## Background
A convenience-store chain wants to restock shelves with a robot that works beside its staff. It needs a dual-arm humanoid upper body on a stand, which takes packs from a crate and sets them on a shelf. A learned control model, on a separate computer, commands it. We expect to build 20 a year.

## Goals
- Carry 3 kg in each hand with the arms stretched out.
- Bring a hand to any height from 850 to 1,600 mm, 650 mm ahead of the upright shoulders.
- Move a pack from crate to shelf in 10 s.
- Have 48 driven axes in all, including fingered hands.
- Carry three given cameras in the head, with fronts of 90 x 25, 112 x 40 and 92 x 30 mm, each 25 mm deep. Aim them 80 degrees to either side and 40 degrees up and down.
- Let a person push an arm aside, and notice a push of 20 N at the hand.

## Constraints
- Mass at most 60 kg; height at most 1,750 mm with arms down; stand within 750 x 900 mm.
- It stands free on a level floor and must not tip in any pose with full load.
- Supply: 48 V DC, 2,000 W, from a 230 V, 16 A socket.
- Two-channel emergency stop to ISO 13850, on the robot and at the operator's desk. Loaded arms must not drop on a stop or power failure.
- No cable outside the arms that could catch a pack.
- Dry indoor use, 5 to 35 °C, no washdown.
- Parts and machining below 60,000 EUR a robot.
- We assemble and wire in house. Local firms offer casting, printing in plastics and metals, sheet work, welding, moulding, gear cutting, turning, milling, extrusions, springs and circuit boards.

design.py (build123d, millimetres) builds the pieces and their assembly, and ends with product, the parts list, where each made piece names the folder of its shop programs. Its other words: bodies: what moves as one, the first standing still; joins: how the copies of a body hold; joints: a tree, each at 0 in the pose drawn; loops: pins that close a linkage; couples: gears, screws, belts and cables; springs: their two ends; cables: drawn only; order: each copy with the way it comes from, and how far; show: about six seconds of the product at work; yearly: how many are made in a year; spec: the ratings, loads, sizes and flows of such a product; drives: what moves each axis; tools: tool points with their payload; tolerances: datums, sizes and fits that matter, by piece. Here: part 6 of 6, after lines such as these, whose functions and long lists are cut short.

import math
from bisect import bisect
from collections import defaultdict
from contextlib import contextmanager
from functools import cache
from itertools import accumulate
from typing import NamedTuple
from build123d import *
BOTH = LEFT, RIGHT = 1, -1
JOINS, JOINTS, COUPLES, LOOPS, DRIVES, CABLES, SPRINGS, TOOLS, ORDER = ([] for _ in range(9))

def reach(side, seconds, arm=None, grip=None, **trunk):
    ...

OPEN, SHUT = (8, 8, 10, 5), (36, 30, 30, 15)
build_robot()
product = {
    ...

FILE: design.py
    # Rails
    #   mains 100 to 240 V, 16 A: fused inlet -> supply by a cord of 3 x 2.5 mm2, in glands and clips, which ends under the terminal cover; its earth also -> the stud on the switchgear panel
    #   48 V ahead of the contactors, 2 A fuse: safety relay, contactor coils, stop lines, network switch
    #   48 V 42 A: supply -> 30 A fuse -> two contactors in series -> braking chopper, waist yaw unit (7.5 A fuse), and the 11 mm harness to the power board's XT60
    #   48 V branches of the power board: waist pitch and each shoulder pitch unit, 8 A fuses; each arm chain, 10 A fuse, of which the controller shares out 8 A
    #   a 4 mm bus cable is eight loose FEP cores, which take a hollow joint's twist: two for 48 V, two for ground, the CAN pair and two stop lines
    #   24 V and 5 V: power board -> neck servos, cameras;  12 V and 3.3 V on each driver board
    #   each hand board: 12 V 5 A for each digit, whose three motors take 4.5 A at their peak; 24 V 5 A for the wrist; 3.3 V from a converter of its own
    # Loads
    #   12 frameless motors: the bridge of the unit's own driver board, by three wires through the end cap and the notch in the board's rim
    #   12 brakes: the brake switch of that board, which chops the 48 V to 24, by two wires through the board;  24 encoder magnets: the two sensors under that board
    #   arm chain: shoulder roll -> arm twist -> elbow -> forearm roll -> hand board
    #   4 wrist slides, with their brakes and absolute encoders: the hand board's two three-phase drivers, brake switch and SSI inputs, by a nine-core lead each
    #   30 finger motors: five three-core leads (12 V, bus, ground) from each hand board, chained along each digit's three motors
    #   2 neck servos, 3 cameras: sockets of the power board, by the leads up the neck;  the supply's fans are its own
    #   stop: the button on the stand and the one at the control desk (pendant socket, with the reset) lie in series, two channels -> safety relay
    #     its instant outputs -> stop lines -> every driver and hand board, which halts its motors and then shuts its brakes, and halts the neck by CAN
    #     its outputs delayed by 0.5 s -> both contactor coils; should the 48 V fail at speed, the brake rings slip on their hubs and spare the teeth
    #   data: CAN and the cameras' pairs -> power board -> harness, with a branch to the waist yaw unit -> gateway in the network switch -> the control computer, which is left out
    "cables": CABLES,
    "order": ORDER,
    "show": [reach(RIGHT, 0.8, (10, 14, 0, 95, 95, 0, 0), OPEN),
             reach(LEFT, 1.4, (28, 12, 0, 45, 90, 0, 0), OPEN, waist_yaw=35, waist_pitch=18, neck_pitch=25, neck_yaw=15),
             reach(LEFT, 0.6, None, SHUT),
             reach(LEFT, 1.4, (15, 14, 5, 100, 90, -15, 0), waist_yaw=-30, waist_pitch=-5, neck_pitch=0, neck_yaw=-20),
             reach(LEFT, 1.0, (68, 8, 0, 30, 90, 10, 10), waist_pitch=12, neck_yaw=10),
             reach(LEFT, 0.5, None, OPEN),
             reach(LEFT, 0.8, (10, 16, 0, 100, 90, 0, 0)),
             reach(RIGHT, 1.0, (62, 8, 5, 40, 170, 0, -50), waist_yaw=-10, neck_yaw=-20)],
    "spec": {"grams": 55000, "volts": 48, "watts": 2000},
}
